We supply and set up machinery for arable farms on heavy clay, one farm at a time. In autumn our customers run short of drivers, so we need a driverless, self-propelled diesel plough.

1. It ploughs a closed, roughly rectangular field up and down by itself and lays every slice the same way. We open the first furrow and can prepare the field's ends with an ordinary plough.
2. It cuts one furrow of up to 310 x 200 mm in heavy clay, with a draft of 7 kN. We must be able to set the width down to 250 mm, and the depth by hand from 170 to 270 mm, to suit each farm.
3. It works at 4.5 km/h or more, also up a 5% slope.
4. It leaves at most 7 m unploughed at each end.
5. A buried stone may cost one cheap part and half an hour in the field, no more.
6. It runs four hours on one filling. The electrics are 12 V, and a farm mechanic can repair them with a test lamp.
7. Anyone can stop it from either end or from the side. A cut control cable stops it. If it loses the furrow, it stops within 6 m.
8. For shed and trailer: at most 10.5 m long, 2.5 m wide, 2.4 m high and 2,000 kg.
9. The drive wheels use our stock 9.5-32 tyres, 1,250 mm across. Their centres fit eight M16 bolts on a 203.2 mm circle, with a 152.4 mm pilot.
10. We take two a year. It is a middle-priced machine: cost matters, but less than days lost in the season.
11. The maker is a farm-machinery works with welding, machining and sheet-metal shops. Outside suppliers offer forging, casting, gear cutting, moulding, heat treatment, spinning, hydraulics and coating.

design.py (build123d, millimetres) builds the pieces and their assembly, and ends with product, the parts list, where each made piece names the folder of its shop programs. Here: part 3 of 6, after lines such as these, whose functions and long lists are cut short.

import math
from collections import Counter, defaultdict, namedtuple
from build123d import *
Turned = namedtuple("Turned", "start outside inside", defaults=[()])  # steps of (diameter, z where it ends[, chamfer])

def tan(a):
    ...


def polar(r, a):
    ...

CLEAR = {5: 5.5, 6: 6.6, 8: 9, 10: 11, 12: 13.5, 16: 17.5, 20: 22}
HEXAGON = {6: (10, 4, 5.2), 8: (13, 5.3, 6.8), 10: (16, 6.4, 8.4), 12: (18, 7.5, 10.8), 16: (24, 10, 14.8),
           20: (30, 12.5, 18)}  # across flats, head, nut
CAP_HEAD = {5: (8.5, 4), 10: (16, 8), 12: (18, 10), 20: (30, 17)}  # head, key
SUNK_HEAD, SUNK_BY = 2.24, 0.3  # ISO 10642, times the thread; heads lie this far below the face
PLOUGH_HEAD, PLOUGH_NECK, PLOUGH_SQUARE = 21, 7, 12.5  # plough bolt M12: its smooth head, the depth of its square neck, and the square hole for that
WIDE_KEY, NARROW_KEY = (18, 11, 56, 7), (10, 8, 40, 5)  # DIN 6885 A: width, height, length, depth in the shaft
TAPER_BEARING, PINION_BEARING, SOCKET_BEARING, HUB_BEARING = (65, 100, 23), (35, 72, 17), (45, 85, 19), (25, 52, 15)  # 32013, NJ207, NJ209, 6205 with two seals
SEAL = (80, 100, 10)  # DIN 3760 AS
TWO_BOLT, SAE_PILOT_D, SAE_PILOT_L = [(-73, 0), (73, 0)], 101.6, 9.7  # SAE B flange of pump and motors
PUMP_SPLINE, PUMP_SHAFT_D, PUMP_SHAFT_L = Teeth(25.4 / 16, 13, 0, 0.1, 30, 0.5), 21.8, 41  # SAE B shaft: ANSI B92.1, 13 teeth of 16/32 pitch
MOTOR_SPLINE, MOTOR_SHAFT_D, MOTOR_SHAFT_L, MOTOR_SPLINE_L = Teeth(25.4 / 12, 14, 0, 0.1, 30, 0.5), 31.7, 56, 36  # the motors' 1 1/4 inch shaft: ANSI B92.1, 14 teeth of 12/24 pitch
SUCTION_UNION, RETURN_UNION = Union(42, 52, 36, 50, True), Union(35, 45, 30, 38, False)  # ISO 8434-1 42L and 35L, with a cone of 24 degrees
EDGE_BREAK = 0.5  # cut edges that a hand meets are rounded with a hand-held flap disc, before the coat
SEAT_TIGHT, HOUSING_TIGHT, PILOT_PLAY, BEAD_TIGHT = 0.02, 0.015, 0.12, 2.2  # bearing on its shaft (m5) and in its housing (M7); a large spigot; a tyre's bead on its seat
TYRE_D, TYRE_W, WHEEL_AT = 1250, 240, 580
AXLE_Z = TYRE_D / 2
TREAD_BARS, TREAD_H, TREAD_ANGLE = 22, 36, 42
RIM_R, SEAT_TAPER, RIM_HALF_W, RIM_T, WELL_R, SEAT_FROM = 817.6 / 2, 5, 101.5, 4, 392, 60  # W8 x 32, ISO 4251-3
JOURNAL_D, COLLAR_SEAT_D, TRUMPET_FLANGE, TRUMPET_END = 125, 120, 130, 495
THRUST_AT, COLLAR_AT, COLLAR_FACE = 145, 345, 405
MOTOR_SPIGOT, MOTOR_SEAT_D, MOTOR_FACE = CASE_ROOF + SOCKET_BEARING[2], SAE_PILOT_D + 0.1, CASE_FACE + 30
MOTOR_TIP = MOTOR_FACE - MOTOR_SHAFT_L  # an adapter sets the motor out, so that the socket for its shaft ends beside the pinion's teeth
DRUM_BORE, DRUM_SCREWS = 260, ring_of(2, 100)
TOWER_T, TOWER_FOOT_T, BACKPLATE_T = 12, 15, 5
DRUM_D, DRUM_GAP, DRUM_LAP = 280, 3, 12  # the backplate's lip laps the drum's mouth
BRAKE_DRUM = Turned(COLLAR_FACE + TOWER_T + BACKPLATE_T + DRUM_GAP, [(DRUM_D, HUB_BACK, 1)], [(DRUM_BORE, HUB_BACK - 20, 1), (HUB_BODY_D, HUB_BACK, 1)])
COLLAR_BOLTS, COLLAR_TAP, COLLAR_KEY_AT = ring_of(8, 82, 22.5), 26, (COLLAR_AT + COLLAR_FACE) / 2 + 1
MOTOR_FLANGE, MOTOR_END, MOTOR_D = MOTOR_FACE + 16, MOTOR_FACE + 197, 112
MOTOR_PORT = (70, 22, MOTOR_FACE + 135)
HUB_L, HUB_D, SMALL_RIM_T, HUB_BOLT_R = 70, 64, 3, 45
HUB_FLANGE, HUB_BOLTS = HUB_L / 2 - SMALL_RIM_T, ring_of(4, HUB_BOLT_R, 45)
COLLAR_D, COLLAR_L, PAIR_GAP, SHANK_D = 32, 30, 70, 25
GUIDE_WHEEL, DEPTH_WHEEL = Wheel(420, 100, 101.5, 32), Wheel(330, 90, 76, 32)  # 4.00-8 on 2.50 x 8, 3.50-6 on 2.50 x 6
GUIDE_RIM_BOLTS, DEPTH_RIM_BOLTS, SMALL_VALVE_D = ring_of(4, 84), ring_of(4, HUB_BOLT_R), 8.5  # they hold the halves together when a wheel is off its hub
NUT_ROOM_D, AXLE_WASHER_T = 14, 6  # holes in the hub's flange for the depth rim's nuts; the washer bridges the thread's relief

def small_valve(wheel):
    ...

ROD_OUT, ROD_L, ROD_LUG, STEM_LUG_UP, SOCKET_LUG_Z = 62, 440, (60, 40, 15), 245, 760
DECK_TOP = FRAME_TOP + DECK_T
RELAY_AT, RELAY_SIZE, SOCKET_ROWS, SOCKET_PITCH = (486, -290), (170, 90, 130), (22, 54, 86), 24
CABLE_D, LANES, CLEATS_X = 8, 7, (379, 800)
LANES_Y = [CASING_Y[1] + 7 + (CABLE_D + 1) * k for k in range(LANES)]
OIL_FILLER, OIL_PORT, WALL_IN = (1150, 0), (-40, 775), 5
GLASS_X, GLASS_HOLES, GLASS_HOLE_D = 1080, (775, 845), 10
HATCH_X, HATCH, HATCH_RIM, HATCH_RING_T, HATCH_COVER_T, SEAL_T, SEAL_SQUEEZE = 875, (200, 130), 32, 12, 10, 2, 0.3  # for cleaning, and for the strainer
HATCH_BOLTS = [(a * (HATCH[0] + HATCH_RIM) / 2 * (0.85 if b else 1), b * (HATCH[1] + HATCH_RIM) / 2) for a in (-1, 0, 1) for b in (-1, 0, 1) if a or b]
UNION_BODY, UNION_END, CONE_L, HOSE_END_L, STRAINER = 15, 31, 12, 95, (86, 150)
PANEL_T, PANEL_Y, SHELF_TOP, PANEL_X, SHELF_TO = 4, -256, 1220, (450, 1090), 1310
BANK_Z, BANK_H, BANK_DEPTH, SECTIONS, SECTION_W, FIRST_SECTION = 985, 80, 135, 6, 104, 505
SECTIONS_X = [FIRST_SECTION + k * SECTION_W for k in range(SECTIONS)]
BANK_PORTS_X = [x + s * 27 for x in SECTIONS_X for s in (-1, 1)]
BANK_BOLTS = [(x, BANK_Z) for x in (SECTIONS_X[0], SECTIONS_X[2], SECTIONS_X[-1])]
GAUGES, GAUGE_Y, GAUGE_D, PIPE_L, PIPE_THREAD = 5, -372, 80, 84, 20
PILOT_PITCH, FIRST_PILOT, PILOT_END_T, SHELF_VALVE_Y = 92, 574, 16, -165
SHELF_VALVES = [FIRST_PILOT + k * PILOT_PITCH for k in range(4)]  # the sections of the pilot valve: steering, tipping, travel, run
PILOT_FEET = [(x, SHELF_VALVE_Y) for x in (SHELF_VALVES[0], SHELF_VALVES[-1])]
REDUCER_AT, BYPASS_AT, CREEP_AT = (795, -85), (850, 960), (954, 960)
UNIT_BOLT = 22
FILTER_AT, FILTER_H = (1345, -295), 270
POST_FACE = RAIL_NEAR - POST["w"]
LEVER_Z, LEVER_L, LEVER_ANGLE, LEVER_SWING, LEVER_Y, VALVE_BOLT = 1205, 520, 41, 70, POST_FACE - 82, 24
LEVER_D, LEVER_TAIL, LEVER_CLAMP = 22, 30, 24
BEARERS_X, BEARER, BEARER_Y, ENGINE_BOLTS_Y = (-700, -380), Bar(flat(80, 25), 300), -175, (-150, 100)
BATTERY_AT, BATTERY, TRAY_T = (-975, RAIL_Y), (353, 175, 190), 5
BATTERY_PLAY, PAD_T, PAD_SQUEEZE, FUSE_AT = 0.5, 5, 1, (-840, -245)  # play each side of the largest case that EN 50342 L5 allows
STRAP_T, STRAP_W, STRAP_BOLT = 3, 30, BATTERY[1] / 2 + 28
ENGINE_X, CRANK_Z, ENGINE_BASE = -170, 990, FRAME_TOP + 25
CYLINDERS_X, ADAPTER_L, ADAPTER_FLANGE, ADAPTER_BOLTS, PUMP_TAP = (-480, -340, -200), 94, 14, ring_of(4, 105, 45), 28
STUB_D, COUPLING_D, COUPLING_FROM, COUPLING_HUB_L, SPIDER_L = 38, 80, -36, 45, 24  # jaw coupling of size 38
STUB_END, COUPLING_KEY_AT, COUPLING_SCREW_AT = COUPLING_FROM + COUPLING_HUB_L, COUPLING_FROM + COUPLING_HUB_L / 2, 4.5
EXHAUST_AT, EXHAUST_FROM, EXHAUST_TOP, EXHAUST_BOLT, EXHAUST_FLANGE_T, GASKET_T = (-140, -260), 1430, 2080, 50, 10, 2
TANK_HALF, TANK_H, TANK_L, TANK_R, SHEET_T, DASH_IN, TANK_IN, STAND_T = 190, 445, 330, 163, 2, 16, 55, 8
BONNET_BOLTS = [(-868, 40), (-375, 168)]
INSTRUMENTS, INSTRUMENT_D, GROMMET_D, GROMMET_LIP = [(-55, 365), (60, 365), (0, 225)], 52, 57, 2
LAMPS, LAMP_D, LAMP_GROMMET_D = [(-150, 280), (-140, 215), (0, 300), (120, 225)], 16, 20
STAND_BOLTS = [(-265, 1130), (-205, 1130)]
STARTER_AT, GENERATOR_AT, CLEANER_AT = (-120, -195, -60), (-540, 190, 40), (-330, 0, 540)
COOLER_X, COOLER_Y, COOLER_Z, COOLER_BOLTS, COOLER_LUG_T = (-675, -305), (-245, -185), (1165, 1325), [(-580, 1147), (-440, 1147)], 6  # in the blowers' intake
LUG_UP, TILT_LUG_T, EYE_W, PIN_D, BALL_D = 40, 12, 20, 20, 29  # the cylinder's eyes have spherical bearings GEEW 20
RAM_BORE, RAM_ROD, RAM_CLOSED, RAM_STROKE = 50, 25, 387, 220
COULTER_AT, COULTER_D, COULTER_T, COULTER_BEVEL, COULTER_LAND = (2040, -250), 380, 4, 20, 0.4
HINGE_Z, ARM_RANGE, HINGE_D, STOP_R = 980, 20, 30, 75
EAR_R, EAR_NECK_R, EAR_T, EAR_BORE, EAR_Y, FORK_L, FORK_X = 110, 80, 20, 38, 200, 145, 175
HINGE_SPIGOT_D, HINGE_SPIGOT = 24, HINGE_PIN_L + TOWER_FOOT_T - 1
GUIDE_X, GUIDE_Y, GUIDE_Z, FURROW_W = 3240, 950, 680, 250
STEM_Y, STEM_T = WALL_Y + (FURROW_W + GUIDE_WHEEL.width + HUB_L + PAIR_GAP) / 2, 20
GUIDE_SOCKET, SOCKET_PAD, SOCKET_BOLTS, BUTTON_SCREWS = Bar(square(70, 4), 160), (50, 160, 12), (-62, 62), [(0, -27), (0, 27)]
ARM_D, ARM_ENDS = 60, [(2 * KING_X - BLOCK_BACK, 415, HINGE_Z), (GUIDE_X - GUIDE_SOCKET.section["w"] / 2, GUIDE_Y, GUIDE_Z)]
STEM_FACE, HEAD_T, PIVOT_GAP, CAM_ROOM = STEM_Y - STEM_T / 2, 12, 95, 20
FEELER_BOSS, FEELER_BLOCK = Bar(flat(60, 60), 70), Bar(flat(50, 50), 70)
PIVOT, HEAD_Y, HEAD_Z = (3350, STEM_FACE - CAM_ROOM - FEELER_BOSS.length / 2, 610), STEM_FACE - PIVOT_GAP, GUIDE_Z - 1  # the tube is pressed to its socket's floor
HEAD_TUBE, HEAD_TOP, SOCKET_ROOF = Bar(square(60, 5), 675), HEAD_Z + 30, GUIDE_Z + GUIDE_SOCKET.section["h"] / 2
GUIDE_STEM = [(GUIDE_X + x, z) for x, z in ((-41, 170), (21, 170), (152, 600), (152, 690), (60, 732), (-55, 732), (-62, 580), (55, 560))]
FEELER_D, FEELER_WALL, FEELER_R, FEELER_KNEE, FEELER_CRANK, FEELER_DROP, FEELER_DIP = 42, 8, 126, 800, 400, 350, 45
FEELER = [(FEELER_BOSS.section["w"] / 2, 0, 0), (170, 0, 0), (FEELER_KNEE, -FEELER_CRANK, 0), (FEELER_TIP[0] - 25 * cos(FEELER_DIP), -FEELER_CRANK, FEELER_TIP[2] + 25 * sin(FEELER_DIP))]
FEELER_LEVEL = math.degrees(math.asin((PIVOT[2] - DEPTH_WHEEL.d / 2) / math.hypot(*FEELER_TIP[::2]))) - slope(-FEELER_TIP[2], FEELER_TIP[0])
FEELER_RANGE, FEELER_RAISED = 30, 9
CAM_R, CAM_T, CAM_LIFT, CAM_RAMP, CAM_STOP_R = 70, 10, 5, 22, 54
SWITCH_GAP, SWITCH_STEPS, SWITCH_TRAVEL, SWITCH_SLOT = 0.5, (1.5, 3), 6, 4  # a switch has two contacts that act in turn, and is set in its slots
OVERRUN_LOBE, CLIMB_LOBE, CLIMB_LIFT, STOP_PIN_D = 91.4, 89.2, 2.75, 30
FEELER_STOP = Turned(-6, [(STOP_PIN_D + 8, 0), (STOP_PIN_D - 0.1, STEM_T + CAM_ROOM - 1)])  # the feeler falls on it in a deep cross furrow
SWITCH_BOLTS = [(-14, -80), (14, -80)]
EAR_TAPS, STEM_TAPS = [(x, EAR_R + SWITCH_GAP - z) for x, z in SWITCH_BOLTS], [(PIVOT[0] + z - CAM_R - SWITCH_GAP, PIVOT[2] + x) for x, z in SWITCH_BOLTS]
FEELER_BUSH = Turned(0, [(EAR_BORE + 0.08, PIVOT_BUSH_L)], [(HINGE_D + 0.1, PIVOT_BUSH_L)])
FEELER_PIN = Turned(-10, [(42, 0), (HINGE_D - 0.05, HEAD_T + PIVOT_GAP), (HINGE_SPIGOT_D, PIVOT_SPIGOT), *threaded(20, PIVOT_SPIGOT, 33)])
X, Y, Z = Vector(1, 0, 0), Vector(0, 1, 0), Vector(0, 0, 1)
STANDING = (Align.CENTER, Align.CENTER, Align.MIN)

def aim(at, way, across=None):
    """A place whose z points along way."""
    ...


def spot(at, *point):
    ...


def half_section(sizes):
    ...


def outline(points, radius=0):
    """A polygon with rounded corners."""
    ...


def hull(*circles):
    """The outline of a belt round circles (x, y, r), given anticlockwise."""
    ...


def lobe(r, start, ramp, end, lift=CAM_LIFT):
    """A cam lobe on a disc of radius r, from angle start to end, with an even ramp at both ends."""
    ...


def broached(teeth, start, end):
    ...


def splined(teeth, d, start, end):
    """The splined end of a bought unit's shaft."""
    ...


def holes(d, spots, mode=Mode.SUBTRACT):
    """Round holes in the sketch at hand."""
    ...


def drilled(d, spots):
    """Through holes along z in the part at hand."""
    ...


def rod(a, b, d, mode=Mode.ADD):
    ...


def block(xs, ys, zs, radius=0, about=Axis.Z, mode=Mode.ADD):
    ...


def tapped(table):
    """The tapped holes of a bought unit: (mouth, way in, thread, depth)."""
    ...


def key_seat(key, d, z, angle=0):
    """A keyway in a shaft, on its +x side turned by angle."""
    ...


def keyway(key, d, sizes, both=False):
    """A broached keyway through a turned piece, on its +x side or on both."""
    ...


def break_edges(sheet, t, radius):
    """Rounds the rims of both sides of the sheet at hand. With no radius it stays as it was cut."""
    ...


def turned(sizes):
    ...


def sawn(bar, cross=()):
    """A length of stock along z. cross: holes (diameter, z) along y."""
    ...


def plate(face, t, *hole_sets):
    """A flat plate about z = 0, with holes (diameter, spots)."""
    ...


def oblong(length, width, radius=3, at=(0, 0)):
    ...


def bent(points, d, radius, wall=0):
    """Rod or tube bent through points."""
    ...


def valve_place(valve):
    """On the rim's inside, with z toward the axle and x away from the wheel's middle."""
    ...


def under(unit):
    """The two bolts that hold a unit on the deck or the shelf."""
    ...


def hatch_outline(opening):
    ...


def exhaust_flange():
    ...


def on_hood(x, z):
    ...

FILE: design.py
def make_guide_socket():
    with BuildPart() as piece:
        add(sawn(GUIDE_SOCKET))
        for along in SOCKET_BOLTS:
            rod((0, 0, GUIDE_SOCKET.length / 2 + along), (0, -50, GUIDE_SOCKET.length / 2 + along), CLEAR[12], Mode.SUBTRACT)
    return piece.part


def make_socket_pad():
    return plate(oblong(*SOCKET_PAD[:2], 5), SOCKET_PAD[2], (12, [(0, y) for y in SOCKET_BOLTS]), (5, BUTTON_SCREWS))


def make_guide_stem(edge_break=EDGE_BREAK):
    side, corner = HEAD_TUBE.section["w"], HEAD_TUBE.section["r"]
    with BuildPart() as piece:
        extrude(outline(GUIDE_STEM, 20), STEM_T / 2, both=True)
        break_edges(piece, STEM_T, edge_break)
        extrude(oblong(side + 0.4, side + 0.4, corner + 0.2, (GUIDE_X, HEAD_Z)), STEM_T / 2, both=True, mode=Mode.SUBTRACT)
        drilled(COLLAR_D + 0.3, [(GUIDE_X, GUIDE_WHEEL.d / 2)])
        drilled(HINGE_SPIGOT_D + 0.3, [PIVOT[::2]])
        drilled(STOP_PIN_D, [(PIVOT[0], PIVOT[2] + CAM_STOP_R)])
        drilled(5, STEM_TAPS)
    return piece.part


def make_head_tube():
    return sawn(HEAD_TUBE)


def make_head_plate():
    return plate(hull((GUIDE_X, HEAD_Z, 48), (*PIVOT[::2], 38)), HEAD_T, (HINGE_D + 0.3, [PIVOT[::2]]))


def make_feeler_pin():
    return turned(FEELER_PIN)


def make_feeler_stop():
    return turned(FEELER_STOP)


def make_feeler_block():
    with BuildPart() as piece:
        add(sawn(FEELER_BLOCK))
        Hole(SHANK_D / 2)
    return piece.part


def make_feeler_boss():
    with BuildPart() as piece:
        add(sawn(FEELER_BOSS))
        Hole(EAR_BORE / 2)
    return piece.part


def make_feeler_bush():
    return turned(FEELER_BUSH)


def make_feeler_cam():
    """Its tail rises against the reversing switch as the feeler falls. The first step acts at 7 degrees, when the guide wheels have climbed out of the
    furrow's end; the second at 13, when the feeler wheel has then dropped 80 mm into the cross furrow."""
    with BuildPart() as piece:
        with BuildSketch():
            Circle(CAM_R)
            add(lobe(CAM_R, 178 + FEELER_LEVEL, CAM_RAMP, 238 + FEELER_LEVEL))
            holes(EAR_BORE + 2, [(0, 0)])
            notch = [(CAM_STOP_R, -1), (2 * CAM_R, -1), (2 * CAM_R, 1), (CAM_STOP_R, 1)]  # for the stop pin
            add(hull(*[(*polar(r, 90 + FEELER_LEVEL + s * FEELER_RANGE), STOP_PIN_D / 2 + 0.15) for r, s in notch]), mode=Mode.SUBTRACT)
        extrude(amount=CAM_T / 2, both=True)
    return piece.part


def make_right_feeler():
    return bent(FEELER, FEELER_D, FEELER_R, FEELER_WALL)


def make_left_feeler():
    return bent([(-x, y, z) for x, y, z in FEELER], FEELER_D, FEELER_R, FEELER_WALL)


# ================================================================ bought parts
def make_bolt(d, length):
    flats, head, _ = HEXAGON[d]
    with BuildPart() as piece:
        with BuildSketch():
            RegularPolygon(flats / 2, 6, major_radius=False)
        extrude(amount=head)
        revolve(half_section(Turned(-length, [(d, 0, 0.6), (flats * 1.16, head, flats * 0.08)])), Axis.Z, mode=Mode.INTERSECT)
        revolve(half_section(Turned(-length, [(d, 0, 0.6), (d + 1, 1)])), Axis.Z)
    return piece.part


def make_nut(d, locking=False):
    flats, _, height = HEXAGON[d]
    with BuildPart() as piece:
        with BuildSketch():
            RegularPolygon(flats / 2, 6, major_radius=False)
        extrude(amount=height)
        revolve(half_section(Turned(0, [(flats * 1.16, height, flats * 0.08)])), Axis.Z, mode=Mode.INTERSECT)
        if locking:
            with Locations((0, 0, height)):
                Cone(flats * 0.47, flats * 0.4, 0.3 * d, align=STANDING)
        Hole(d / 2)
    return piece.part


def make_cap_screw(d, length):
    head, key = CAP_HEAD[d]
    with BuildPart() as piece:
        revolve(half_section(Turned(-length, [(d, 0, 0.6), (head, d, 0.3)])), Axis.Z)
        with BuildSketch(Plane.XY.offset(d)):
            RegularPolygon(key / 2, 6, major_radius=False)
        extrude(amount=-0.55 * d, mode=Mode.SUBTRACT)
    return piece.part


def make_sunk_screw(d, length):
    head = SUNK_HEAD * d
    with BuildPart() as piece:
        revolve(half_section(Turned(-length, [(d, (d - head) / 2, 0.1 * d), ((d, head), 0)])), Axis.Z)
        with BuildSketch():
            RegularPolygon(0.3 * d, 6, major_radius=False)
        extrude(amount=-0.44 * d, mode=Mode.SUBTRACT)
    return piece.part


def make_plough_bolt(length):
    with BuildPart() as piece:
        revolve(half_section(Turned(-length, [(12, (12 - PLOUGH_HEAD) / 2, 0.6), ((12, PLOUGH_HEAD), 0)])), Axis.Z)
        block((-6, 6), (-6, 6), (-PLOUGH_NECK, 0))
    return piece.part


def make_washer(bore, outside, t):
    return turned(Turned(0, [(outside, t, 0)], [(bore, t, 0)]))


def make_breather():
    with BuildPart() as piece:
        add(make_bolt(16, 16))
        revolve(half_section(Turned(10, [(12, 16), (22, 28, 3)])), Axis.Z)
    return piece.part


def make_grease_nipple():
    with BuildPart() as piece:
        with BuildSketch():
            RegularPolygon(5, 6, major_radius=False)
        extrude(amount=4)
        revolve(half_section(Turned(-8, [(8, 4, 0.6), (4.5, 8), (6.5, 12, 1.5)])), Axis.Z)
    return piece.part


def make_set_screw(d, length):
    with BuildPart() as piece:
        revolve(half_section(Turned(-length, [(d, 0, 0.6)])), Axis.Z)
        with BuildSketch():
            RegularPolygon(d / 4, 6, major_radius=False)
        extrude(amount=-0.8 * d, mode=Mode.SUBTRACT)
    return piece.part


def make_dowel(d, length):
    return turned(Turned(0, [(d, length, d / 10)]))


def make_height_rod():
    return turned(Turned(-ROD_L, [(16, 0, 0.6)]))


def make_key(key):
    width, height, length, _ = key
    with BuildPart() as piece:
        with BuildSketch():
            SlotOverall(length - 0.2, width)
        extrude(amount=height)
    return piece.part


def make_ring(bearing, inner, parting):
    """One ring of a rolling bearing; the rolling parts go with the inner one."""
    bore, outside, width = bearing
    low, high = parting if isinstance(parting, tuple) else (parting, parting)
    if inner:
        return turned(Turned(0, [((low, high), width)], [(bore, width, 0.6)]))
    return turned(Turned(0, [(outside, width, 0.6)], [((low + 0.1, high + 0.1), width)]))


def make_roller_ring(bearing, inner):
    """One ring of a pinion bearing; the outer ring's ribs guide the rollers."""
    bore, outside, width = bearing
    inner_rib, rollers, outer_rib = bore + 15, outside - 8, outside - 14
    if inner:
        return turned(Turned(0, [(inner_rib, 3, 0), (rollers, width - 3, 0), (inner_rib, width, 0)], [(bore, width, 0.6)]))
    return turned(Turned(0, [(outside, width, 0.6)], [(outer_rib, 2.95, 0), (rollers + 0.1, width - 2.95, 0), (outer_rib, width, 0)]))


def make_seal():
    bore, outside, width = SEAL
    return turned(Turned(0, [(outside + 0.3, width)], [(bore - 1.2, 2, 0.3), (bore + 8, width - 2), (bore - 1.2, width, 0.3)]))


def tyre_section(seat_r, half_w, crown_r, width, wall, flange, taper=0):
    """Beads on the rim's seats, bulging walls and a crowned tread; hollow."""
    waist, edges = (seat_r + flange + crown_r) / 2, []
    outside = [(seat_r + flange, half_w), (waist, width / 2), (crown_r - 0.14 * width, 0.42 * width), (crown_r - 0.03 * width, 0.22 * width)]
    inside = [(seat_r + flange, half_w - wall), (waist, width / 2 - wall), (crown_r - 0.14 * width - 0.6 * wall, 0.42 * width - 0.8 * wall)]
    for side, top in ((outside, crown_r), (inside, crown_r - wall)):
        edges.append(Edge.make_spline([Vector(p) for p in [*side, (top, 0), *[(r, -z) for r, z in side[::-1]]]]))
    for s in (-1, 1):
        bead = [outside[0], (seat_r + 0.4 * flange, half_w), *[(seat_r - BEAD_TIGHT - z * tan(taper), half_w - z) for z in (0.4 * flange, wall + 4)], inside[0]]
        edges += [Edge.make_line((a[0], s * a[1]), (b[0], s * b[1])) for a, b in zip(bead, bead[1:])]
    return Plane.XZ * Face(Wire.combine(edges)[0])


def tread_bar(s):
    """One slanting bar of the drive tyre, from the middle of the tread over the shoulder s."""
    rows = [(-8, TYRE_D / 2, 50, 34), (45, TYRE_D / 2 - 3, 50, 34), (95, TYRE_D / 2 - 9, 70, 38), (TYRE_W / 2, TYRE_D / 2 - 16, 95, 42)]
    faces = []
    for z, top, depth, wide in rows:
        turn = math.degrees(z * tan(TREAD_ANGLE) / (TYRE_D / 2))
        corners = [(top, -wide / 2), (top, wide / 2), (top - depth, wide / 2 + 9), (top - depth, -wide / 2 - 9)]
        faces.append(Pos(0, 0, s * z) * Rot(0, 0, turn) * Wire.make_polygon(corners))
    return Solid.make_loft(faces, ruled=True)


def make_drive_tyre():
    with BuildPart() as piece:
        revolve(tyre_section(RIM_R, RIM_HALF_W, TYRE_D / 2 - TREAD_H, TYRE_W - 6, 18, 24, SEAT_TAPER), Axis.Z)
        add([Rot(0, 0, (k + (s > 0) / 2) * 360 / TREAD_BARS + 1) * tread_bar(s) for s in (-1, 1) for k in range(TREAD_BARS)], clean=False)
    return piece.part


def make_small_tyre(wheel):
    with BuildPart() as piece:
        revolve(tyre_section(wheel.seat_r, wheel.half_w, wheel.d / 2, wheel.width, 11, 13), Axis.Z)
        for z in (-0.1, 0.1):
            revolve(Plane.XZ * oblong(12, 4, 0, (wheel.d / 2 + 1, z * wheel.width)), Axis.Z, mode=Mode.SUBTRACT)
    return piece.part


def make_tyre_valve(d):
    """The angled valve of the inner tube, in its rubber foot."""
    with BuildPart() as piece:
        revolve(half_section(Turned(-RIM_T, [(d + 0.4, 0.6), (d + 2, 4), (7.7, 15, 1)])), Axis.Z)
        rod((0, 0, 10), (22, 0, 10), 7)
    return piece.part


def make_rim_plug(d, t):
    """It shuts the valve hole of the other rim half."""
    return turned(Turned(-t, [(d + 0.4, 0.6), (d + 3, 2.6)]))


def two_bolt_flange(start, end):
    extrude(Pos(0, 0, start) * hull((-73, 0, 17), (0, -1, 61), (73, 0, 17), (0, 1, 61)), end - start, dir=Z)
    drilled(CLEAR[12], TWO_BOLT)


def make_wheel_motor():
    with BuildPart() as piece:
        two_bolt_flange(MOTOR_FACE, MOTOR_FLANGE)
        revolve(half_section(Turned(MOTOR_FACE - SAE_PILOT_L, [(SAE_PILOT_D - 0.05, MOTOR_FLANGE), (MOTOR_D - 14, MOTOR_FACE + 70), (MOTOR_D, MOTOR_END - 22, 3), (MOTOR_D - 8, MOTOR_END, 4)])), Axis.Z)
        x, y, z = MOTOR_PORT
        for s in (-1, 1):
            rod((-x, s * y, z), (x, s * y, z), 26)
        revolve(half_section(Turned(MOTOR_FACE - SAE_PILOT_L, [(35.1, MOTOR_FACE + 75, 0), (80.4, MOTOR_FACE + 125, 0)])), Axis.Z, mode=Mode.SUBTRACT)
    return piece.part


def make_motor_rotor():
    with BuildPart() as piece:
        revolve(half_section(Turned(MOTOR_TIP + MOTOR_SPLINE_L, [(35, MOTOR_FACE + 75.2), (80, MOTOR_FACE + 124.8)])), Axis.Z)
        splined(MOTOR_SPLINE, MOTOR_SHAFT_D, MOTOR_TIP, MOTOR_TIP + MOTOR_SPLINE_L)
    return piece.part


BRAKE_PORT = (0, -125, COLLAR_FACE)


def make_brake():
    """Backplate with its lip, two lined shoes, their anchor and the spring cylinder that oil pressure releases."""
    start, lip_d, lip_end = COLLAR_FACE + TOWER_T, DRUM_D + 2 * DRUM_GAP, BRAKE_DRUM.start + DRUM_LAP
    with BuildPart() as piece:
        revolve(half_section(Turned(start, [(lip_d + 8, lip_end)], [(COLLAR_SEAT_D + 1, start + BACKPLATE_T), (lip_d, lip_end)])), Axis.Z)
        rod((0, -DRUM_D / 2, start + BACKPLATE_T + 5), (0, -lip_d, start + BACKPLATE_T + 5), 8, Mode.SUBTRACT)  # drain
        for first in (-72, 108):
            shoe = outline([(102, 478), (DRUM_BORE / 2 - 10, 478), (DRUM_BORE / 2 - 10, 455), (DRUM_BORE / 2 - 0.4, 455), (DRUM_BORE / 2 - 0.4, 515),
                            (DRUM_BORE / 2 - 10, 515), (DRUM_BORE / 2 - 10, 486), (102, 486)])
            revolve(Rot(0, 0, first) * (Plane.XZ * shoe), Axis.Z, 144)
        block((-42, 42), (92, 116), (start + 1, 495), 6)
        block((-20, 20), (-122, -88), (start + 1, 470), 6)
        rod((-45, -102, 482), (45, -102, 482), 32)
        rod(BRAKE_PORT, (*BRAKE_PORT[:2], start + 1), 16)
        rod((-60, -108, COLLAR_FACE), (-60, -108, start + 1), 18)  # release screw, for towing
        drilled(CLEAR[12], COLLAR_BOLTS)
    return piece.part


def on_engine(x, y, z):
    return x - ENGINE_X, y, z - CRANK_Z


ENGINE_PAD = TANK_HALF + STAND_T
ENGINE_TAPS = [(on_engine(x, y, ENGINE_BASE), Z, 16, 34) for x in BEARERS_X for y in ENGINE_BOLTS_Y]
ENGINE_TAPS += [((0, y, z), -X, 12, 26) for y, z in ADAPTER_BOLTS]
ENGINE_TAPS += [(on_engine(x, s * TANK_HALF, z), -Y * s, 12, 26) for x, z in STAND_BOLTS for s in (-1, 1)]
ENGINE_TAPS += [(on_engine(on_hood(*BONNET_BOLTS[0])[0], s * ENGINE_PAD, on_hood(*BONNET_BOLTS[0])[1]), -Y * s, 8, 20) for s in (-1, 1)]
ENGINE_TAPS += [(on_engine(EXHAUST_AT[0] + s * EXHAUST_BOLT, EXHAUST_AT[1], EXHAUST_FROM), -Z, 10, 20) for s in (-1, 1)]
ENGINE_TAPS += [((x, y, z + s * 73), X * way, 12, 26) for (x, y, z), way in ((STARTER_AT, 1), (GENERATOR_AT, -1)) for s in (-1, 1)]
ENGINE_TAPS += [(on_engine(x, COOLER_Y[1], z), Y, 10, 24) for x, z in COOLER_BOLTS]
ENGINE_TAPS += [((CLEANER_AT[0] + s * 170, 0, CLEANER_AT[2]), -Z, 8, 20) for s in (-1, 1)]


def engine_cylinder(manifold):
    """A finned barrel with its head, its blower and its branch to the exhaust manifold at (y, z)."""
    with BuildPart() as unit:
        block((-62, 62), (-85, 85), (380, 475), 15)
        block((-45, 45), (-60, 60), (470, 525), 20, Axis.X)  # rocker cover
        rod((0, -60, manifold[1]), (0, *manifold), 44)
        revolve(half_section(Turned(130, [step for z in range(150, 370, 24) for step in ((112, z, 0), (136, z + 8, 0))] + [(112, 385, 0)])), Axis.Z)
        add(aim((0, -50, 255), -Y) * turned(Turned(0, [(104, 70), (128, 125, 4)], [(40, 1, 0), (20, 95, 0), (110, 125)])))
    return unit.part


def make_engine():
    base, (outlet_x, outlet_y, outlet_z) = ENGINE_BASE - CRANK_Z, on_engine(*EXHAUST_AT, EXHAUST_FROM)
    cylinder = engine_cylinder((outlet_y, outlet_z - 32))
    with BuildPart() as piece:
        block((-580, -110), (-125, 125), (-150, 135), 35, Axis.X)  # crankcase
        block((-560, -180), (-100, 100), (base + 12, -140), 20)  # sump
        for x in BEARERS_X:
            block((x - ENGINE_X - 32, x - ENGINE_X + 32), (BEARER_Y, 125), (base, base + 45), 10)
        rod((-120, 0, 0), (0, 0, 0), 400)  # flywheel housing
        block((-118, -12), (-TANK_HALF, TANK_HALF), (112, 165), 8, Axis.Y)
        block((STARTER_AT[0], -70), (STARTER_AT[1] - 62, -100), (STARTER_AT[2] - 92, STARTER_AT[2] + 92), 25, Axis.X)
        block((-580, GENERATOR_AT[0]), (100, GENERATOR_AT[1] + 62), (GENERATOR_AT[2] - 92, GENERATOR_AT[2] + 92), 25, Axis.X)
        rod((CYLINDERS_X[0] - 30, outlet_y, outlet_z - 32), (outlet_x + 20, outlet_y, outlet_z - 32), 56)  # exhaust manifold
        extrude(Pos(outlet_x, outlet_y, outlet_z) * exhaust_flange(), 26, dir=-Z)
        block((-580, -545), (-ENGINE_PAD, ENGINE_PAD), (315, 355), 6, Axis.Y)  # bonnet carrier
        block((-578, -548), (-40, 40), (130, 320))
        block((CLEANER_AT[0] - 185, CLEANER_AT[0] + 185), (-25, 25), (500, CLEANER_AT[2]), 8)  # inlet
        block((-540, -400), (-185, -120), (20, 130), 12)  # injection pump with the fuel solenoid
        for x, _ in COOLER_BOLTS:
            block((x - ENGINE_X - 15, x - ENGINE_X + 15), (COOLER_Y[1], -90), (110, 175), 6, Axis.Y)
        rod((-100, 0, 0), (-30, 0, 0), 370, Mode.SUBTRACT)
        rod((-31, 0, 0), (0, 0, 0), 125, Mode.SUBTRACT)
        rod((-560, 0, 0), (-99, 0, 0), 70.1, Mode.SUBTRACT)
        add([Pos(x, 0, 0) * cylinder for x in CYLINDERS_X])
        tapped(ENGINE_TAPS)
    return piece.part


def make_crankshaft():
    with BuildPart() as piece:
        revolve(half_section(Turned(-559.8, [(70, -99.8), (360, -40, 2), (50, COUPLING_FROM), (STUB_D - 0.02, STUB_END)])), Axis.Z)
        key_seat(NARROW_KEY, STUB_D, COUPLING_KEY_AT)
    return piece.part


COUPLING_TAPS = [((-COUPLING_D / 2, 0, COUPLING_SCREW_AT), X, 8, (COUPLING_D - STUB_D) / 2 + 1)]


def make_coupling():
    # a keyed and a splined hub with the spider between their jaws, as one piece
    with BuildPart() as piece:
        pump_hub = STUB_END + SPIDER_L
        sizes = Turned(COUPLING_FROM, [(COUPLING_D, STUB_END + 1, 1), (COUPLING_D - 3, pump_hub - 1), (COUPLING_D, pump_hub + COUPLING_HUB_L, 1)])
        revolve(half_section(sizes), Axis.Z)
        rod((0, 0, COUPLING_FROM), (0, 0, pump_hub), STUB_D, Mode.SUBTRACT)
        keyway(NARROW_KEY, STUB_D, Turned(COUPLING_FROM, [(0, STUB_END)]))
        broached(PUMP_SPLINE, pump_hub, pump_hub + COUPLING_HUB_L)
        tapped(COUPLING_TAPS)
    return piece.part


SUCTION_PORT, PRESSURE_PORT = (-72, 0, 245), (0, 32, 305)


def make_pump():
    with BuildPart() as piece:
        two_bolt_flange(ADAPTER_L, ADAPTER_L + 16)
        rod((0, 0, ADAPTER_L - SAE_PILOT_L), (0, 0, ADAPTER_L), SAE_PILOT_D - 0.05)
        block((-54, 54), (-74, 74), (ADAPTER_L + 16, 290), 30)
        rod(SUCTION_PORT, (-50, *SUCTION_PORT[1:]), 62)
        rod(PRESSURE_PORT, (*PRESSURE_PORT[:2], 290), 46)
        revolve(half_section(Turned(ADAPTER_L - SAE_PILOT_L, [(40.1, 160, 0), (64.4, 230, 0)])), Axis.Z, mode=Mode.SUBTRACT)
    return piece.part


def make_pump_shaft():
    with BuildPart() as piece:
        revolve(half_section(Turned(ADAPTER_L - 8, [(40, 160.2), (64, 229.8)])), Axis.Z)
        splined(PUMP_SPLINE, PUMP_SHAFT_D, ADAPTER_L - PUMP_SHAFT_L, ADAPTER_L)
    return piece.part


def make_starter():
    with BuildPart() as piece:
        two_bolt_flange(0, 14)
        revolve(half_section(Turned(14, [(90, 50), (112, 220, 3), (84, 245, 8)])), Axis.Z)
        rod((0, 72, 55), (0, 72, 170), 50)  # solenoid
    return piece.part


GENERATOR_PLUG = 227


def make_generator():
    with BuildPart() as piece:
        two_bolt_flange(0, 14)
        revolve(half_section(Turned(14, [(112, 170, 2), (116, 200), (90, 215, 6), (20, GENERATOR_PLUG)])), Axis.Z)
    return piece.part


def make_air_cleaner():
    with BuildPart() as piece:
        block((-185, 185), (-25, 25), (0, 6), 8)
        block((-120, 120), (-22, 22), (5, 30))
        add(aim((-145, 0, 80), X) * turned(Turned(0, [(130, 250, 6), (138, 265), (130, 290, 10)])))
        drilled(CLEAR[8], [(-170, 0), (170, 0)])
    return piece.part


COOLER_PORTS = [(COOLER_X[1] + 20, -222, z) for z in (1205, 1285)]


def make_oil_cooler():
    # two headers and a row of flat tubes, without their fins
    with BuildPart() as piece:
        for x, way in zip(COOLER_X, (1, -1)):
            block(sorted((x, x + way * 30)), COOLER_Y, COOLER_Z, 6)
        for z in range(COOLER_Z[0], COOLER_Z[1], 19):
            block((COOLER_X[0] + 20, COOLER_X[1] - 20), COOLER_Y, (z, z + 8))
        for port in COOLER_PORTS:
            rod(port, (COOLER_X[1] - 5, *port[1:]), 32)
        for x, z in COOLER_BOLTS:
            block((x - 15, x + 15), (COOLER_Y[1] - COOLER_LUG_T, COOLER_Y[1]), (z - 15, COOLER_Z[0] + 4))
            rod((x, COOLER_Y[0], z), (x, COOLER_Y[1], z), CLEAR[10], Mode.SUBTRACT)
    return piece.part


def make_exhaust_gasket():
    return plate(exhaust_flange(), GASKET_T, (40, [(0, 0)]), (CLEAR[10], [(s * EXHAUST_BOLT, 0) for s in (-1, 1)]))


RAM_PORTS = [(-RAM_BORE / 2 - 20, 0, z) for z in (70, 290)]
RAM_FLOOR, PISTON_L = 55, 25


def ram_eye(z):
    """An eye with the ball of its spherical bearing, which stands out at both sides."""
    rod((0, -7, z), (0, 7, z), 53)
    rod((0, -EYE_W / 2, z), (0, EYE_W / 2, z), BALL_D - 4)
    with Locations((0, 0, z)):
        add(Solid.make_sphere(BALL_D / 2, Plane.XZ, -35, 35))


def make_ram_barrel():
    with BuildPart() as piece:
        ram_eye(0)
        block((-15, 15), (-6, 6), (16, 45))
        revolve(half_section(Turned(42, [(RAM_BORE + 10, 305, 2), (RAM_BORE + 16, 340, 2)])), Axis.Z)
        for port in RAM_PORTS:
            rod(port, (0, 0, port[2]), 20)
        revolve(half_section(Turned(RAM_FLOOR, [(RAM_BORE, RAM_FLOOR + RAM_STROKE + PISTON_L, 0), (RAM_ROD + 0.06, 340, 0)])), Axis.Z, mode=Mode.SUBTRACT)
        rod((0, -EYE_W, 0), (0, EYE_W, 0), PIN_D + 0.02, Mode.SUBTRACT)
    return piece.part


def make_ram_rod():
    with BuildPart() as piece:
        ram_eye(RAM_CLOSED)
        revolve(half_section(Turned(RAM_FLOOR, [(RAM_BORE - 0.06, RAM_FLOOR + PISTON_L), (RAM_ROD, RAM_CLOSED - 34), ((RAM_ROD, 12), RAM_CLOSED - 22)])), Axis.Z)
        rod((0, -EYE_W, RAM_CLOSED), (0, EYE_W, RAM_CLOSED), PIN_D + 0.02, Mode.SUBTRACT)
    return piece.part


BANK_TOP, BANK_FRONT, BANK_PORT_Y = BANK_Z + BANK_H / 2, PANEL_Y - BANK_DEPTH, -315
BANK_TAPS = [((x, PANEL_Y, z), -Y, 10, 22) for x, z in BANK_BOLTS] + [((x, GAUGE_Y, BANK_TOP), -Z, 18, 23) for x in SECTIONS_X[:GAUGES]]
BANK_COOLER_PORTS = [(SECTIONS_X[0] - 60, y, BANK_Z) for y in (-290, -345)]
STEERING, TIPPING, TRAVEL, INLET, RUN, OUTLET = range(SECTIONS)

PILOT_PORTS = {k: [(SECTIONS_X[k] + s * 14, BANK_PORT_Y, BANK_TOP + 14) for s in (-1, 1)] for k in range(OUTLET)}


def make_valve_bank():
    with BuildPart() as piece:
        block((SECTIONS_X[0] - 40, SECTIONS_X[-1] + 40), (BANK_FRONT + 12, PANEL_Y), (BANK_Z - 25, BANK_Z + 25))
        for x in SECTIONS_X:
            block((x - 44, x + 44), (BANK_FRONT, PANEL_Y), (BANK_Z - BANK_H / 2, BANK_TOP), 10)
            rod((x, BANK_FRONT - 8, BANK_Z), (x, BANK_FRONT, BANK_Z), 34)  # spool cap
        for port in sum(PILOT_PORTS.values(), []):
            rod(port, (*port[:2], BANK_TOP), 18)
        x, z = BYPASS_AT
        add(aim((x, BANK_FRONT + 10, z), -Y) * turned(Turned(0, [(12, 20), (34, 36, 4)])))  # knob of the bypass that frees the motors for towing
        x, z = CREEP_AT
        add(aim((x, BANK_FRONT + 10, z), -Y) * turned(Turned(0, [(24, 22), (16, 38, 2)])))  # flow regulator for the creep speed, under its cap
        for x in BANK_PORTS_X:
            rod((x, PANEL_Y, BANK_Z), (x, PANEL_Y + 16, BANK_Z), 25)
        rod((SECTIONS_X[-1], BANK_PORT_Y, BANK_Z), (SECTIONS_X[-1] + 60, BANK_PORT_Y, BANK_Z), 32)  # outlet
        for port in BANK_COOLER_PORTS:
            rod(port, (SECTIONS_X[0], *port[1:]), 32)
        rod((SECTIONS_X[-1], GAUGE_Y, BANK_TOP), (SECTIONS_X[-1], GAUGE_Y, BANK_TOP + 120), 24)  # relief valve
        tapped(BANK_TAPS)
    return piece.part


def dial(d, y, z):
    """A bezel, a sunk face and a needle, looking toward -y."""
    rod((0, y, z), (0, y + 3, z), d - 8, Mode.SUBTRACT)
    rod((0, y + 1, z), (0, y + 3, z), d / 8)
    add(aim((0, y + 2.5, z), (-1, 0, 1.5)) * Solid.make_box(2, 2, d * 0.38, Plane((-1, -1, 0))))


GAUGE_TAPS = [((0, 0, 0), Z, 18, 22)]


def make_gauge():
    with BuildPart() as piece:
        block((-12, 12), (-12, 12), (0, 26))
        add(aim((0, 14, 12 + GAUGE_D / 2), -Y) * turned(Turned(0, [(GAUGE_D - 4, 24, 3), (GAUGE_D, 34, 1.5)])))
        dial(GAUGE_D, -20, 12 + GAUGE_D / 2)
        tapped(GAUGE_TAPS)
    return piece.part


def make_instrument():
    with BuildPart() as piece:
        add(aim((0, 36, 0), -Y) * turned(Turned(0, [(INSTRUMENT_D, 36, 1), (INSTRUMENT_D + 8, 43, 1)])))
        dial(INSTRUMENT_D + 8, -7, 0)
    return piece.part


def make_lamp():
    return turned(Turned(-24, [(LAMP_D, 0), (LAMP_D + 6, 3), ((LAMP_D, 9), 9)]))


def make_dash_switch():
    return turned(Turned(-24, [(LAMP_D, 0), (LAMP_D + 6, 3), (8, 10), (28, 22, 3)]))


def make_mounting_ring(hole, body):
    # it keeps the engine's shaking from an instrument, a lamp or a switch
    return turned(Turned(-8, [(hole + 0.4, 0, 1), (hole + 5, GROMMET_LIP)], [(body - 1.1, GROMMET_LIP)]))


UNIT_TAPS = [((s * UNIT_BOLT, 0, 0), Z, 8, 18) for s in (-1, 1)]


PILOT_X = (SHELF_VALVES[0] - PILOT_PITCH / 2 - PILOT_END_T, SHELF_VALVES[-1] + PILOT_PITCH / 2 + PILOT_END_T)
PILOT_OUT, PILOT_FEEDS = [(x, -18, 82) for x in (-24, 24)], [(PILOT_X[0] - 10, 16, z) for z in (16, 54)]  # A and B of a section; supply and drain of them all
PILOT_TAPS = [((x, 0, 0), Z, 8, 18) for foot in PILOT_FEET for x, _ in under(foot)]


def make_solenoid_valve():
    """Four sections between two end plates, drawn together by tie rods; supply and drain run through them inside."""
    with BuildPart() as piece:
        block(PILOT_X, (-32, 32), (0, 67), 3)
        for x in SHELF_VALVES:
            block((x - PILOT_PITCH / 2 + 0.5, x + PILOT_PITCH / 2 - 0.5), (-35, 35), (0, 70), 2)
            rod((x, -88, 42), (x, 88, 42), 46)  # two coils
            block((x - 20, x + 20), (0, 30), (70, 95), 5)  # plug
            for along, y, z in PILOT_OUT:
                rod((x + along, y, z), (x + along, y, 70), 18)
        for z in (16, 54):
            rod((PILOT_X[0] - 8, -18, z), (PILOT_X[1] + 8, -18, z), 14)  # tie rods with their nuts
        for port in PILOT_FEEDS:
            rod(port, (PILOT_X[0], *port[1:]), 18)
        tapped(PILOT_TAPS)
    return piece.part


REDUCER_PORTS = [(x, 40, 45) for x in (-20, 20)]


def make_reducing_valve():
    with BuildPart() as piece:
        block((-40, 40), (-28, 28), (0, 66), 4)
        for x, y, z in REDUCER_PORTS:
            rod((x, -y, z), (x, y, z), 22)
            rod((x, 0, 66), (x, 0, 100), 24)  # setting screw under its cap
            rod((x, 0, 30), (math.copysign(60, x), 0, 30), 22)  # flow regulator
        tapped(UNIT_TAPS)
    return piece.part


def make_stop_button():
    with BuildPart() as piece:
        block((-36, 36), (-36, 36), (0, 58), 8)
        revolve(half_section(Turned(58, [(24, 76), (44, 90, 4)])), Axis.Z)
        rod((30, 0, 34), (42, 0, 34), 24)  # start key
        block((41, 62), (-1.5, 1.5), (24, 44))
        for x in (-20, 0, 20):
            add(aim((x, -35, 34), -Y) * turned(Turned(0, [(13, 7), (5, 24, 1)])))  # hand switches: travel, steering, tipping
        tapped(UNIT_TAPS)
    return piece.part


BUTTON_H, BUTTON_GLANDS = 30, [(-38, y, 15) for y in (12, -12)]


def make_end_stop_button():
    with BuildPart() as piece:
        block((-24, 24), (-36, 36), (0, BUTTON_H), 5)
        revolve(half_section(Turned(BUTTON_H, [(22, BUTTON_H + 16), (40, BUTTON_H + 30, 4)])), Axis.Z)
        for gland in BUTTON_GLANDS:
            rod(gland, (-24, *gland[1:]), 16)
        drilled(CLEAR[5], BUTTON_SCREWS)
    return piece.part


HORN_PLUG = (42, 0, 12)


def make_horn():
    with BuildPart() as piece:
        block((-32, 32), (-20, 20), (0, 24), 5)
        add(aim((0, 18, 58), -Y) * turned(Turned(0, [(60, 18, 4), (90, 32, 2), ((84, 44), 42)])))
        rod(HORN_PLUG, (32, *HORN_PLUG[1:]), 14)
        tapped(UNIT_TAPS)
    return piece.part


def make_stop_wand(length):
    with BuildPart() as piece:
        block((-32, 32), (-20, 20), (0, 70), 5)
        revolve(half_section(Turned(70, [(26, 90), (16, 150), (9, length)])), Axis.Z)
        tapped(UNIT_TAPS)
    return piece.part


FILTER_PORTS = [(-48, 0, FILTER_H - 25), (48, 0, OIL_PORT[1] - DECK_TOP)]


def make_filter():
    with BuildPart() as piece:
        revolve(half_section(Turned(0, [(72, 25, 2), (62, FILTER_H - 50), (76, FILTER_H, 4)])), Axis.Z)
        for port in FILTER_PORTS:
            rod(port, (0, 0, port[2]), 36)
        tapped(UNIT_TAPS)
    return piece.part


def cone(union, z):
    """The diameter of a union's 24 degree cone."""
    return union.tube + 2.7 - 2 * (UNION_END - z) * tan(12)


def make_union(union):
    """It is welded into the wall; inside the tank it has a thread for the strainer, or a plain spout."""
    inner = union.thread if union.threaded_inside else union.tube + 3
    outside = [(inner, -UNION_BODY, 1.5), (union.thread + 3, UNION_BODY), (union.thread, UNION_END, 1.5)]
    return turned(Turned(-UNION_END, outside, [(union.bore, UNION_END - CONE_L), ((cone(union, UNION_END - CONE_L), cone(union, UNION_END)), UNION_END)]))


def nut_taps(union):
    return [((0, 0, UNION_BODY + 3), Z, union.thread, UNION_END - UNION_BODY - 1)]


def make_hose_end(union):
    """A swivel nut, the sealing cone that it draws into the union, and the ferrule that is swaged on the hose."""
    with BuildPart() as piece:
        with BuildSketch(Plane.XY.offset(UNION_BODY + 3)):
            RegularPolygon(union.thread / 2 + 4, 6, major_radius=False)
        extrude(amount=24)
        tapped(nut_taps(union))
        tip = UNION_END - CONE_L + 3
        revolve(half_section(Turned(tip, [((cone(union, tip), cone(union, UNION_END)), UNION_END), (cone(union, UNION_END), 48), (union.hose + 6, HOSE_END_L, 2)])), Axis.Z)
        Hole(union.bore / 2)
    return piece.part


STRAINER_TAPS = [((0, 0, UNION_BODY), Z, SUCTION_UNION.thread, UNION_END - UNION_BODY + 2)]


def make_strainer():
    d, length = STRAINER
    with BuildPart() as piece:
        revolve(half_section(Turned(UNION_BODY, [(68, UNION_END + 2, 1), (d, UNION_BODY + length, 3)])), Axis.Z)
        rod((0, 0, UNION_BODY), (0, 0, length), SUCTION_UNION.tube, Mode.SUBTRACT)
        for way in (X, Y):
            for z in (65, 120):  # the cage's windows; the gauze over them is left off
                rod(way * -d + Z * z, way * d + Z * z, 28, Mode.SUBTRACT)
        tapped(STRAINER_TAPS)
    return piece.part


def make_hatch_gasket():
    return plate(hatch_outline(True), SEAL_T, (CLEAR[8], HATCH_BOLTS))


def make_level_glass():
    low, high = GLASS_HOLES
    with BuildPart() as piece:
        block((-21, 21), (-16, 0), (low - 20, high + 20), 12, Axis.Y)
        rod((0, -16, low), (0, -16, high), 18)
        for z in GLASS_HOLES:
            rod((0, -10, z), (0, 0, z), GLASS_HOLE_D, Mode.SUBTRACT)
    return piece.part


SOCKETS = [[(SOCKET_PITCH * (k - LANES // 2), RELAY_SIZE[1] / 2 + 12, z) for k in range(count)] for z, count in zip(SOCKET_ROWS, (6, 6, LANES))]


def make_relay_unit():
    length, width, height = RELAY_SIZE
    with BuildPart() as piece:
        block((-length / 2, length / 2), (-width / 2, width / 2), (0, height - 20), 10)
        block((-length / 2 - 3, length / 2 + 3), (-width / 2 - 3, width / 2 + 3), (height - 20, height), 12)
        for x, y, z in (socket for row in SOCKETS for socket in row):
            rod((x, 0, z), (x, y, z), 20)
        tapped(UNIT_TAPS)
    return piece.part


def make_cable_cleat(rows):
    """A rubber-lined clamp on a weld plate, with a row of holes for each layer of cables."""
    with BuildPart() as piece:
        block((-6, 6), (LANES_Y[0] - 6, LANES_Y[-1] + 8), (0, SOCKET_ROWS[rows - 1] + 10), 3, Axis.X)
        for z in SOCKET_ROWS[:rows]:
            for y in LANES_Y:
                rod((-6, y, z), (6, y, z), CABLE_D + 0.2, Mode.SUBTRACT)
    return piece.part


FUSE_POSTS = [(s * 18, 14, 48) for s in (-1, 1)]


def make_main_fuse():
    with BuildPart() as piece:
        block((-32, 32), (-22, 22), (0, 40), 5)
        for post in FUSE_POSTS:
            rod((*post[:2], 39), post, 12)
        tapped(UNIT_TAPS)
    return piece.part


def make_battery_pad():
    with BuildPart() as piece:
        Box(STRAP_W, BATTERY[1] - 25, PAD_T, align=STANDING)
    return piece.part


BATTERY_POSTS = [(145, -55, BATTERY[2] + 18), (145, 55, BATTERY[2] + 18)]


def make_battery():
    length, width, height = BATTERY
    with BuildPart() as piece:
        Box(length, width, height, align=STANDING)
        fillet(piece.edges(), 7)
        for post in BATTERY_POSTS:
            rod((*post[:2], height), post, 18)
        for x in (-140, -90, -40, 40, 80, 115):
            rod((x, 0, height), (x, 0, height + 8), 24)
    return piece.part


CAP_TAPS = [((0, 0, 0), Z, 42, 19)]


def make_filler_cap():
    with BuildPart() as piece:
        revolve(half_section(Turned(0, [(54, 20, 1), ((54, 20), 27), (16, 36, 3)])), Axis.Z)
        tapped(CAP_TAPS)
    return piece.part


HAND_VALVE_TAPS = [((0, s * VALVE_BOLT, 0), Z, 8, 18) for s in (-1, 1)]
SPINDLE_AT, NEUTRAL_SWITCH = POST_FACE - LEVER_Y, (-62, 0, 20)
SPINDLE_TAPS = [((0, 0, SPINDLE_AT + LEVER_CLAMP), -Z, 10, LEVER_CLAMP - LEVER_D / 2 + 2)]


def make_hand_valve():
    """The spindle's lug runs in a sector, with a detent at each end and in the middle."""
    with BuildPart() as piece:
        revolve(half_section(Turned(0, [(76, 60, 3)])), Axis.Z)
        for x in (-16, 16):
            rod((x, 0, 36), (x, -48, 36), 16)
        rod(NEUTRAL_SWITCH, (-30, *NEUTRAL_SWITCH[1:]), 20)
        rod((0, 0, 24), (0, 0, 60), 20.06, Mode.SUBTRACT)
        revolve(Rot(0, 0, 170 - LEVER_ANGLE - LEVER_SWING) * (Plane.XZ * oblong(22, 12.4, 0, (11, 44))), Axis.Z, LEVER_SWING + 20, mode=Mode.SUBTRACT)
        tapped(HAND_VALVE_TAPS)
    return piece.part


def make_valve_spindle():
    with BuildPart() as piece:
        rod((0, 0, 24.2), (0, 0, 64), 20)
        block((-LEVER_TAIL, LEVER_TAIL), (-20, 20), (SPINDLE_AT - 20, SPINDLE_AT + LEVER_CLAMP), 8)
        rod((-LEVER_TAIL, 0, SPINDLE_AT), (LEVER_TAIL, 0, SPINDLE_AT), LEVER_D + 0.2, Mode.SUBTRACT)
        revolve(Rot(0, 0, -10) * (Plane.XZ * oblong(16, 12, 0, (13, 44))), Axis.Z, 20)
        tapped(SPINDLE_TAPS)
    return piece.part


SWITCH_GLAND = (0, 0, -108)


def make_switch():
    """Limit switch; the plunger's tip is its origin, and it bears on y = 15."""
    with BuildPart() as piece:
        block((-20, 20), (-15, 15), (-95, -28), 4)
        rod((0, 0, -28), (0, 0, -16), 20)
        rod(SWITCH_GLAND, (0, 0, -95), 18)
        rod((0, 0, -45), (0, 0, -16), 10.06, Mode.SUBTRACT)
        rod((0, 0, -50 - SWITCH_TRAVEL), (0, 0, -45), 14.4, Mode.SUBTRACT)
        with BuildSketch(Plane.XZ), Locations(*SWITCH_BOLTS):
            SlotCenterToCenter(SWITCH_SLOT, CLEAR[5], rotation=90)
        extrude(amount=15, both=True, mode=Mode.SUBTRACT)
    return piece.part


def make_plunger():
    with BuildPart() as piece:
        rod((0, 0, -50), (0, 0, -45), 14)
        rod((0, 0, -45), (0, 0, 0), 10)
        fillet(piece.edges().sort_by(Axis.Z)[-1], 4.5)
    return piece.part


BAND_T, EYE_D = 0.6, 14
CLIP_EYE = (ARM_D + EYE_D) / 2 + BAND_T


def make_cable_clip():
    """A band round the arm with an eye for the cable."""
    with BuildPart() as piece:
        with BuildSketch():
            Circle(ARM_D / 2 + BAND_T)
            holes(EYE_D + 2 * BAND_T, [(0, CLIP_EYE)], Mode.ADD)
            holes(ARM_D, [(0, 0)])
            holes(EYE_D, [(0, CLIP_EYE)])
        extrude(amount=6, both=True)
    return piece.part


# ================================================================ where each copy lies, what holds it and when it goes in
PLACES, BODIES = defaultdict(list), defaultdict(list, carriage=[])
JOINS, JOINTS, STOPS, COUPLES, FOLLOWERS, SPRINGS, DRIVES, TYRES, DIGS = ([] for _ in range(9))
ENDS, SIDES = {1: "right", -1: "left"}, {-1: "near", 1: "far"}


def handed(s, at, even="x"):
    """A place at the right end, or its mirror image at the left for a piece that is even in that coordinate."""
    if s > 0:
        return at
    flip, plane = (lambda v: Vector(-v.X, v.Y, v.Z)), Plane(at)
    return Plane(flip(plane.origin), -flip(plane.x_dir), flip(plane.z_dir)).location * {"x": Location(), "y": Rot(0, 0, 180), "z": Rot(0, 180, 0)}[even]


def numbers(v):
    return [round(c, 4) for c in v]


class Stage:
    """A sub-assembly, laid out in its own frame; with s = -1 it is mirrored to the left end."""

    def __init__(self, name, body="carriage", frame=Location(), s=1):
        self.name, self.body, self.frame, self.s, self.steps = name, body, frame, s, []

    def place(self, at, even="x"):
        return self.frame * handed(self.s, at, even)

    def way(self, way):
        return numbers(self.place(aim((0, 0, 0), way)).z_axis.direction)

    def record(self, piece, at, body=None, even="x"):
        PLACES[piece].append(self.place(at, even))
        name = f"{piece}-{len(PLACES[piece])}"
        BODIES[body or self.body].append(name)
        return name

    def put(self, piece, at, way=None, travel=100, body=None, even="x", **joins):
        """One copy, from way or along its own z; joins: weld, press or clamp, to one copy or several."""
        name = self.record(piece, at, body, even)
        self.steps.append({"put": [name], "from": self.way(at.z_axis.direction if way is None else way), "travel": travel})
        for kind, others in joins.items():
            JOINS.extend([name, other, kind] for other in ([others] if isinstance(others, str) else others))
        return name

    def led_in(self, way, travel):
        """The last copy comes from way before it makes its own straight move."""
        step = self.steps.pop()
        moves = (Vector(step["from"]) * step["travel"], Vector(self.way(way)) * travel)
        self.steps.append({"put": step["put"], "path": [numbers(move) for move in moves]})

    def fit(self, piece, at, spots=((0, 0),), travel=70, body=None):
        """Like fasteners on the plane at, in one step."""
        names = [self.record(piece, at * Pos(x, y), body) for x, y in spots]
        self.steps.append({"put": names, "from": self.way(at.z_axis.direction), "travel": travel})
        return names

    def unit(self, parts, way, travel=100):
        """The fixed and the moving part of a bought unit: (piece, place, body)."""
        names = [self.record(*part) for part in parts]
        self.steps.append({"put": names, "from": self.way(way), "travel": travel})
        return names

    def take(self, other, way, travel):
        self.steps += [{"group": other.name, "steps": other.steps}, {"put": ["@" + other.name], "from": self.way(way), "travel": travel}]

    def joint(self, name, on, at, axis, kind="hinge", **more):
        JOINTS.append({"name": name, "type": kind, "on": on, "moves": name, "at": numbers(self.place(Pos(at)).position), "axis": numbers(axis), **more})


def below(z):
    """The plane at z, looking down, with x kept."""
    return Pos(0, 0, z) * Rot(180, 0, 0)


def flipped(spots):
    return [(x, -y) for x, y in spots]


def key_place(key, d, z, angle=0):
    return Rot(0, 0, angle) * aim((d / 2 - key[3], 0, z), X, Z)


def set_bolts(stage, at, spots, length, shank, outside):
    """Bolts with jam nuts through a sleeve or socket. shank, outside: how far from the plane at their tips and their nuts bear."""
    for x, y in spots:
        pair = Stage(f"set bolt {len(PLACES['Nut M12']) + 1}", stage.body, stage.place(at * Pos(x, y)))
        pair.put(f"Bolt M12x{length}", Pos(0, 0, shank + length))
        pair.put("Nut M12", Pos(0, 0, outside), -Z, 35)
        stage.take(pair, at.z_axis.direction, 40)


def small_wheel(stage, name, at, wheel=None):
    """A hub with its bearings, and a tyre on two rim halves or a coulter disc, onto the axle at at."""
    w = Stage(name + " with hub", name, stage.place(at))
    hub = w.put("Small hub", Location())
    for z, way in ((0, -Z), (HUB_L - HUB_BEARING[2], Z)):
        if z:
            w.put("Hub spacer", Pos(0, 0, HUB_BEARING[2]), body=stage.body)
        outer, _ = w.unit([("Hub bearing outer", Pos(0, 0, z), name), ("Hub bearing inner", Pos(0, 0, z), stage.body)], way, 40)
        JOINS.append([outer, hub, "press"])
    if wheel:
        size, thread, seam = ("Guide", 8, GUIDE_RIM_BOLTS) if wheel is GUIDE_WHEEL else ("Depth", 6, DEPTH_RIM_BOLTS)
        t, halves = Stage(name + " with tyre", name, w.frame), [below(HUB_L / 2), Pos(0, 0, HUB_L / 2)]
        rims = [t.put(size + " rim", halves[0], Z)]
        rolling = t.put(size + " tyre", halves[1], travel=130, press=rims[0])
        rims.append(t.put(size + " rim", halves[1], press=rolling))
        for piece, k in (("Small tyre valve", 1), ("Small rim plug", 0)):
            t.put(piece, halves[k] * valve_place(small_valve(wheel)), travel=6, press=rims[k])
        t.fit(f"Bolt M{thread}x16", Pos(0, 0, HUB_L / 2 + SMALL_RIM_T), seam)
        t.fit(f"Lock nut M{thread}", below(HUB_FLANGE), seam)
        w.take(t, Z, 130)
    else:
        rolling = w.put("Coulter disc", Pos(0, 0, HUB_FLANGE))
    w.fit("Bolt M8x16", Pos(0, 0, HUB_FLANGE + (2 * SMALL_RIM_T if wheel else COULTER_T)), HUB_BOLTS)
    stage.take(w, at.z_axis.direction, 260)
    stage.put("Axle washer", at * Pos(0, 0, HUB_L), travel=60)
    stage.put("Lock nut M20", at * Pos(0, 0, HUB_L + AXLE_WASHER_T), travel=60)
    axis = w.frame.z_axis.direction
    w.joint(name, stage.body, (0, 0, HUB_L / 2), axis * math.copysign(1, axis.Y))
    if wheel and abs(spot(w.frame, 0, 0, 0).Z - wheel.d / 2) < 1:
        TYRES.append([name, rolling])
    return rolling


def side_frame(side):
    return Pos(0, 0, AXLE_Z) * Rot(0, 0, 90 + 90 * side) * Rot(90, 0, 0)
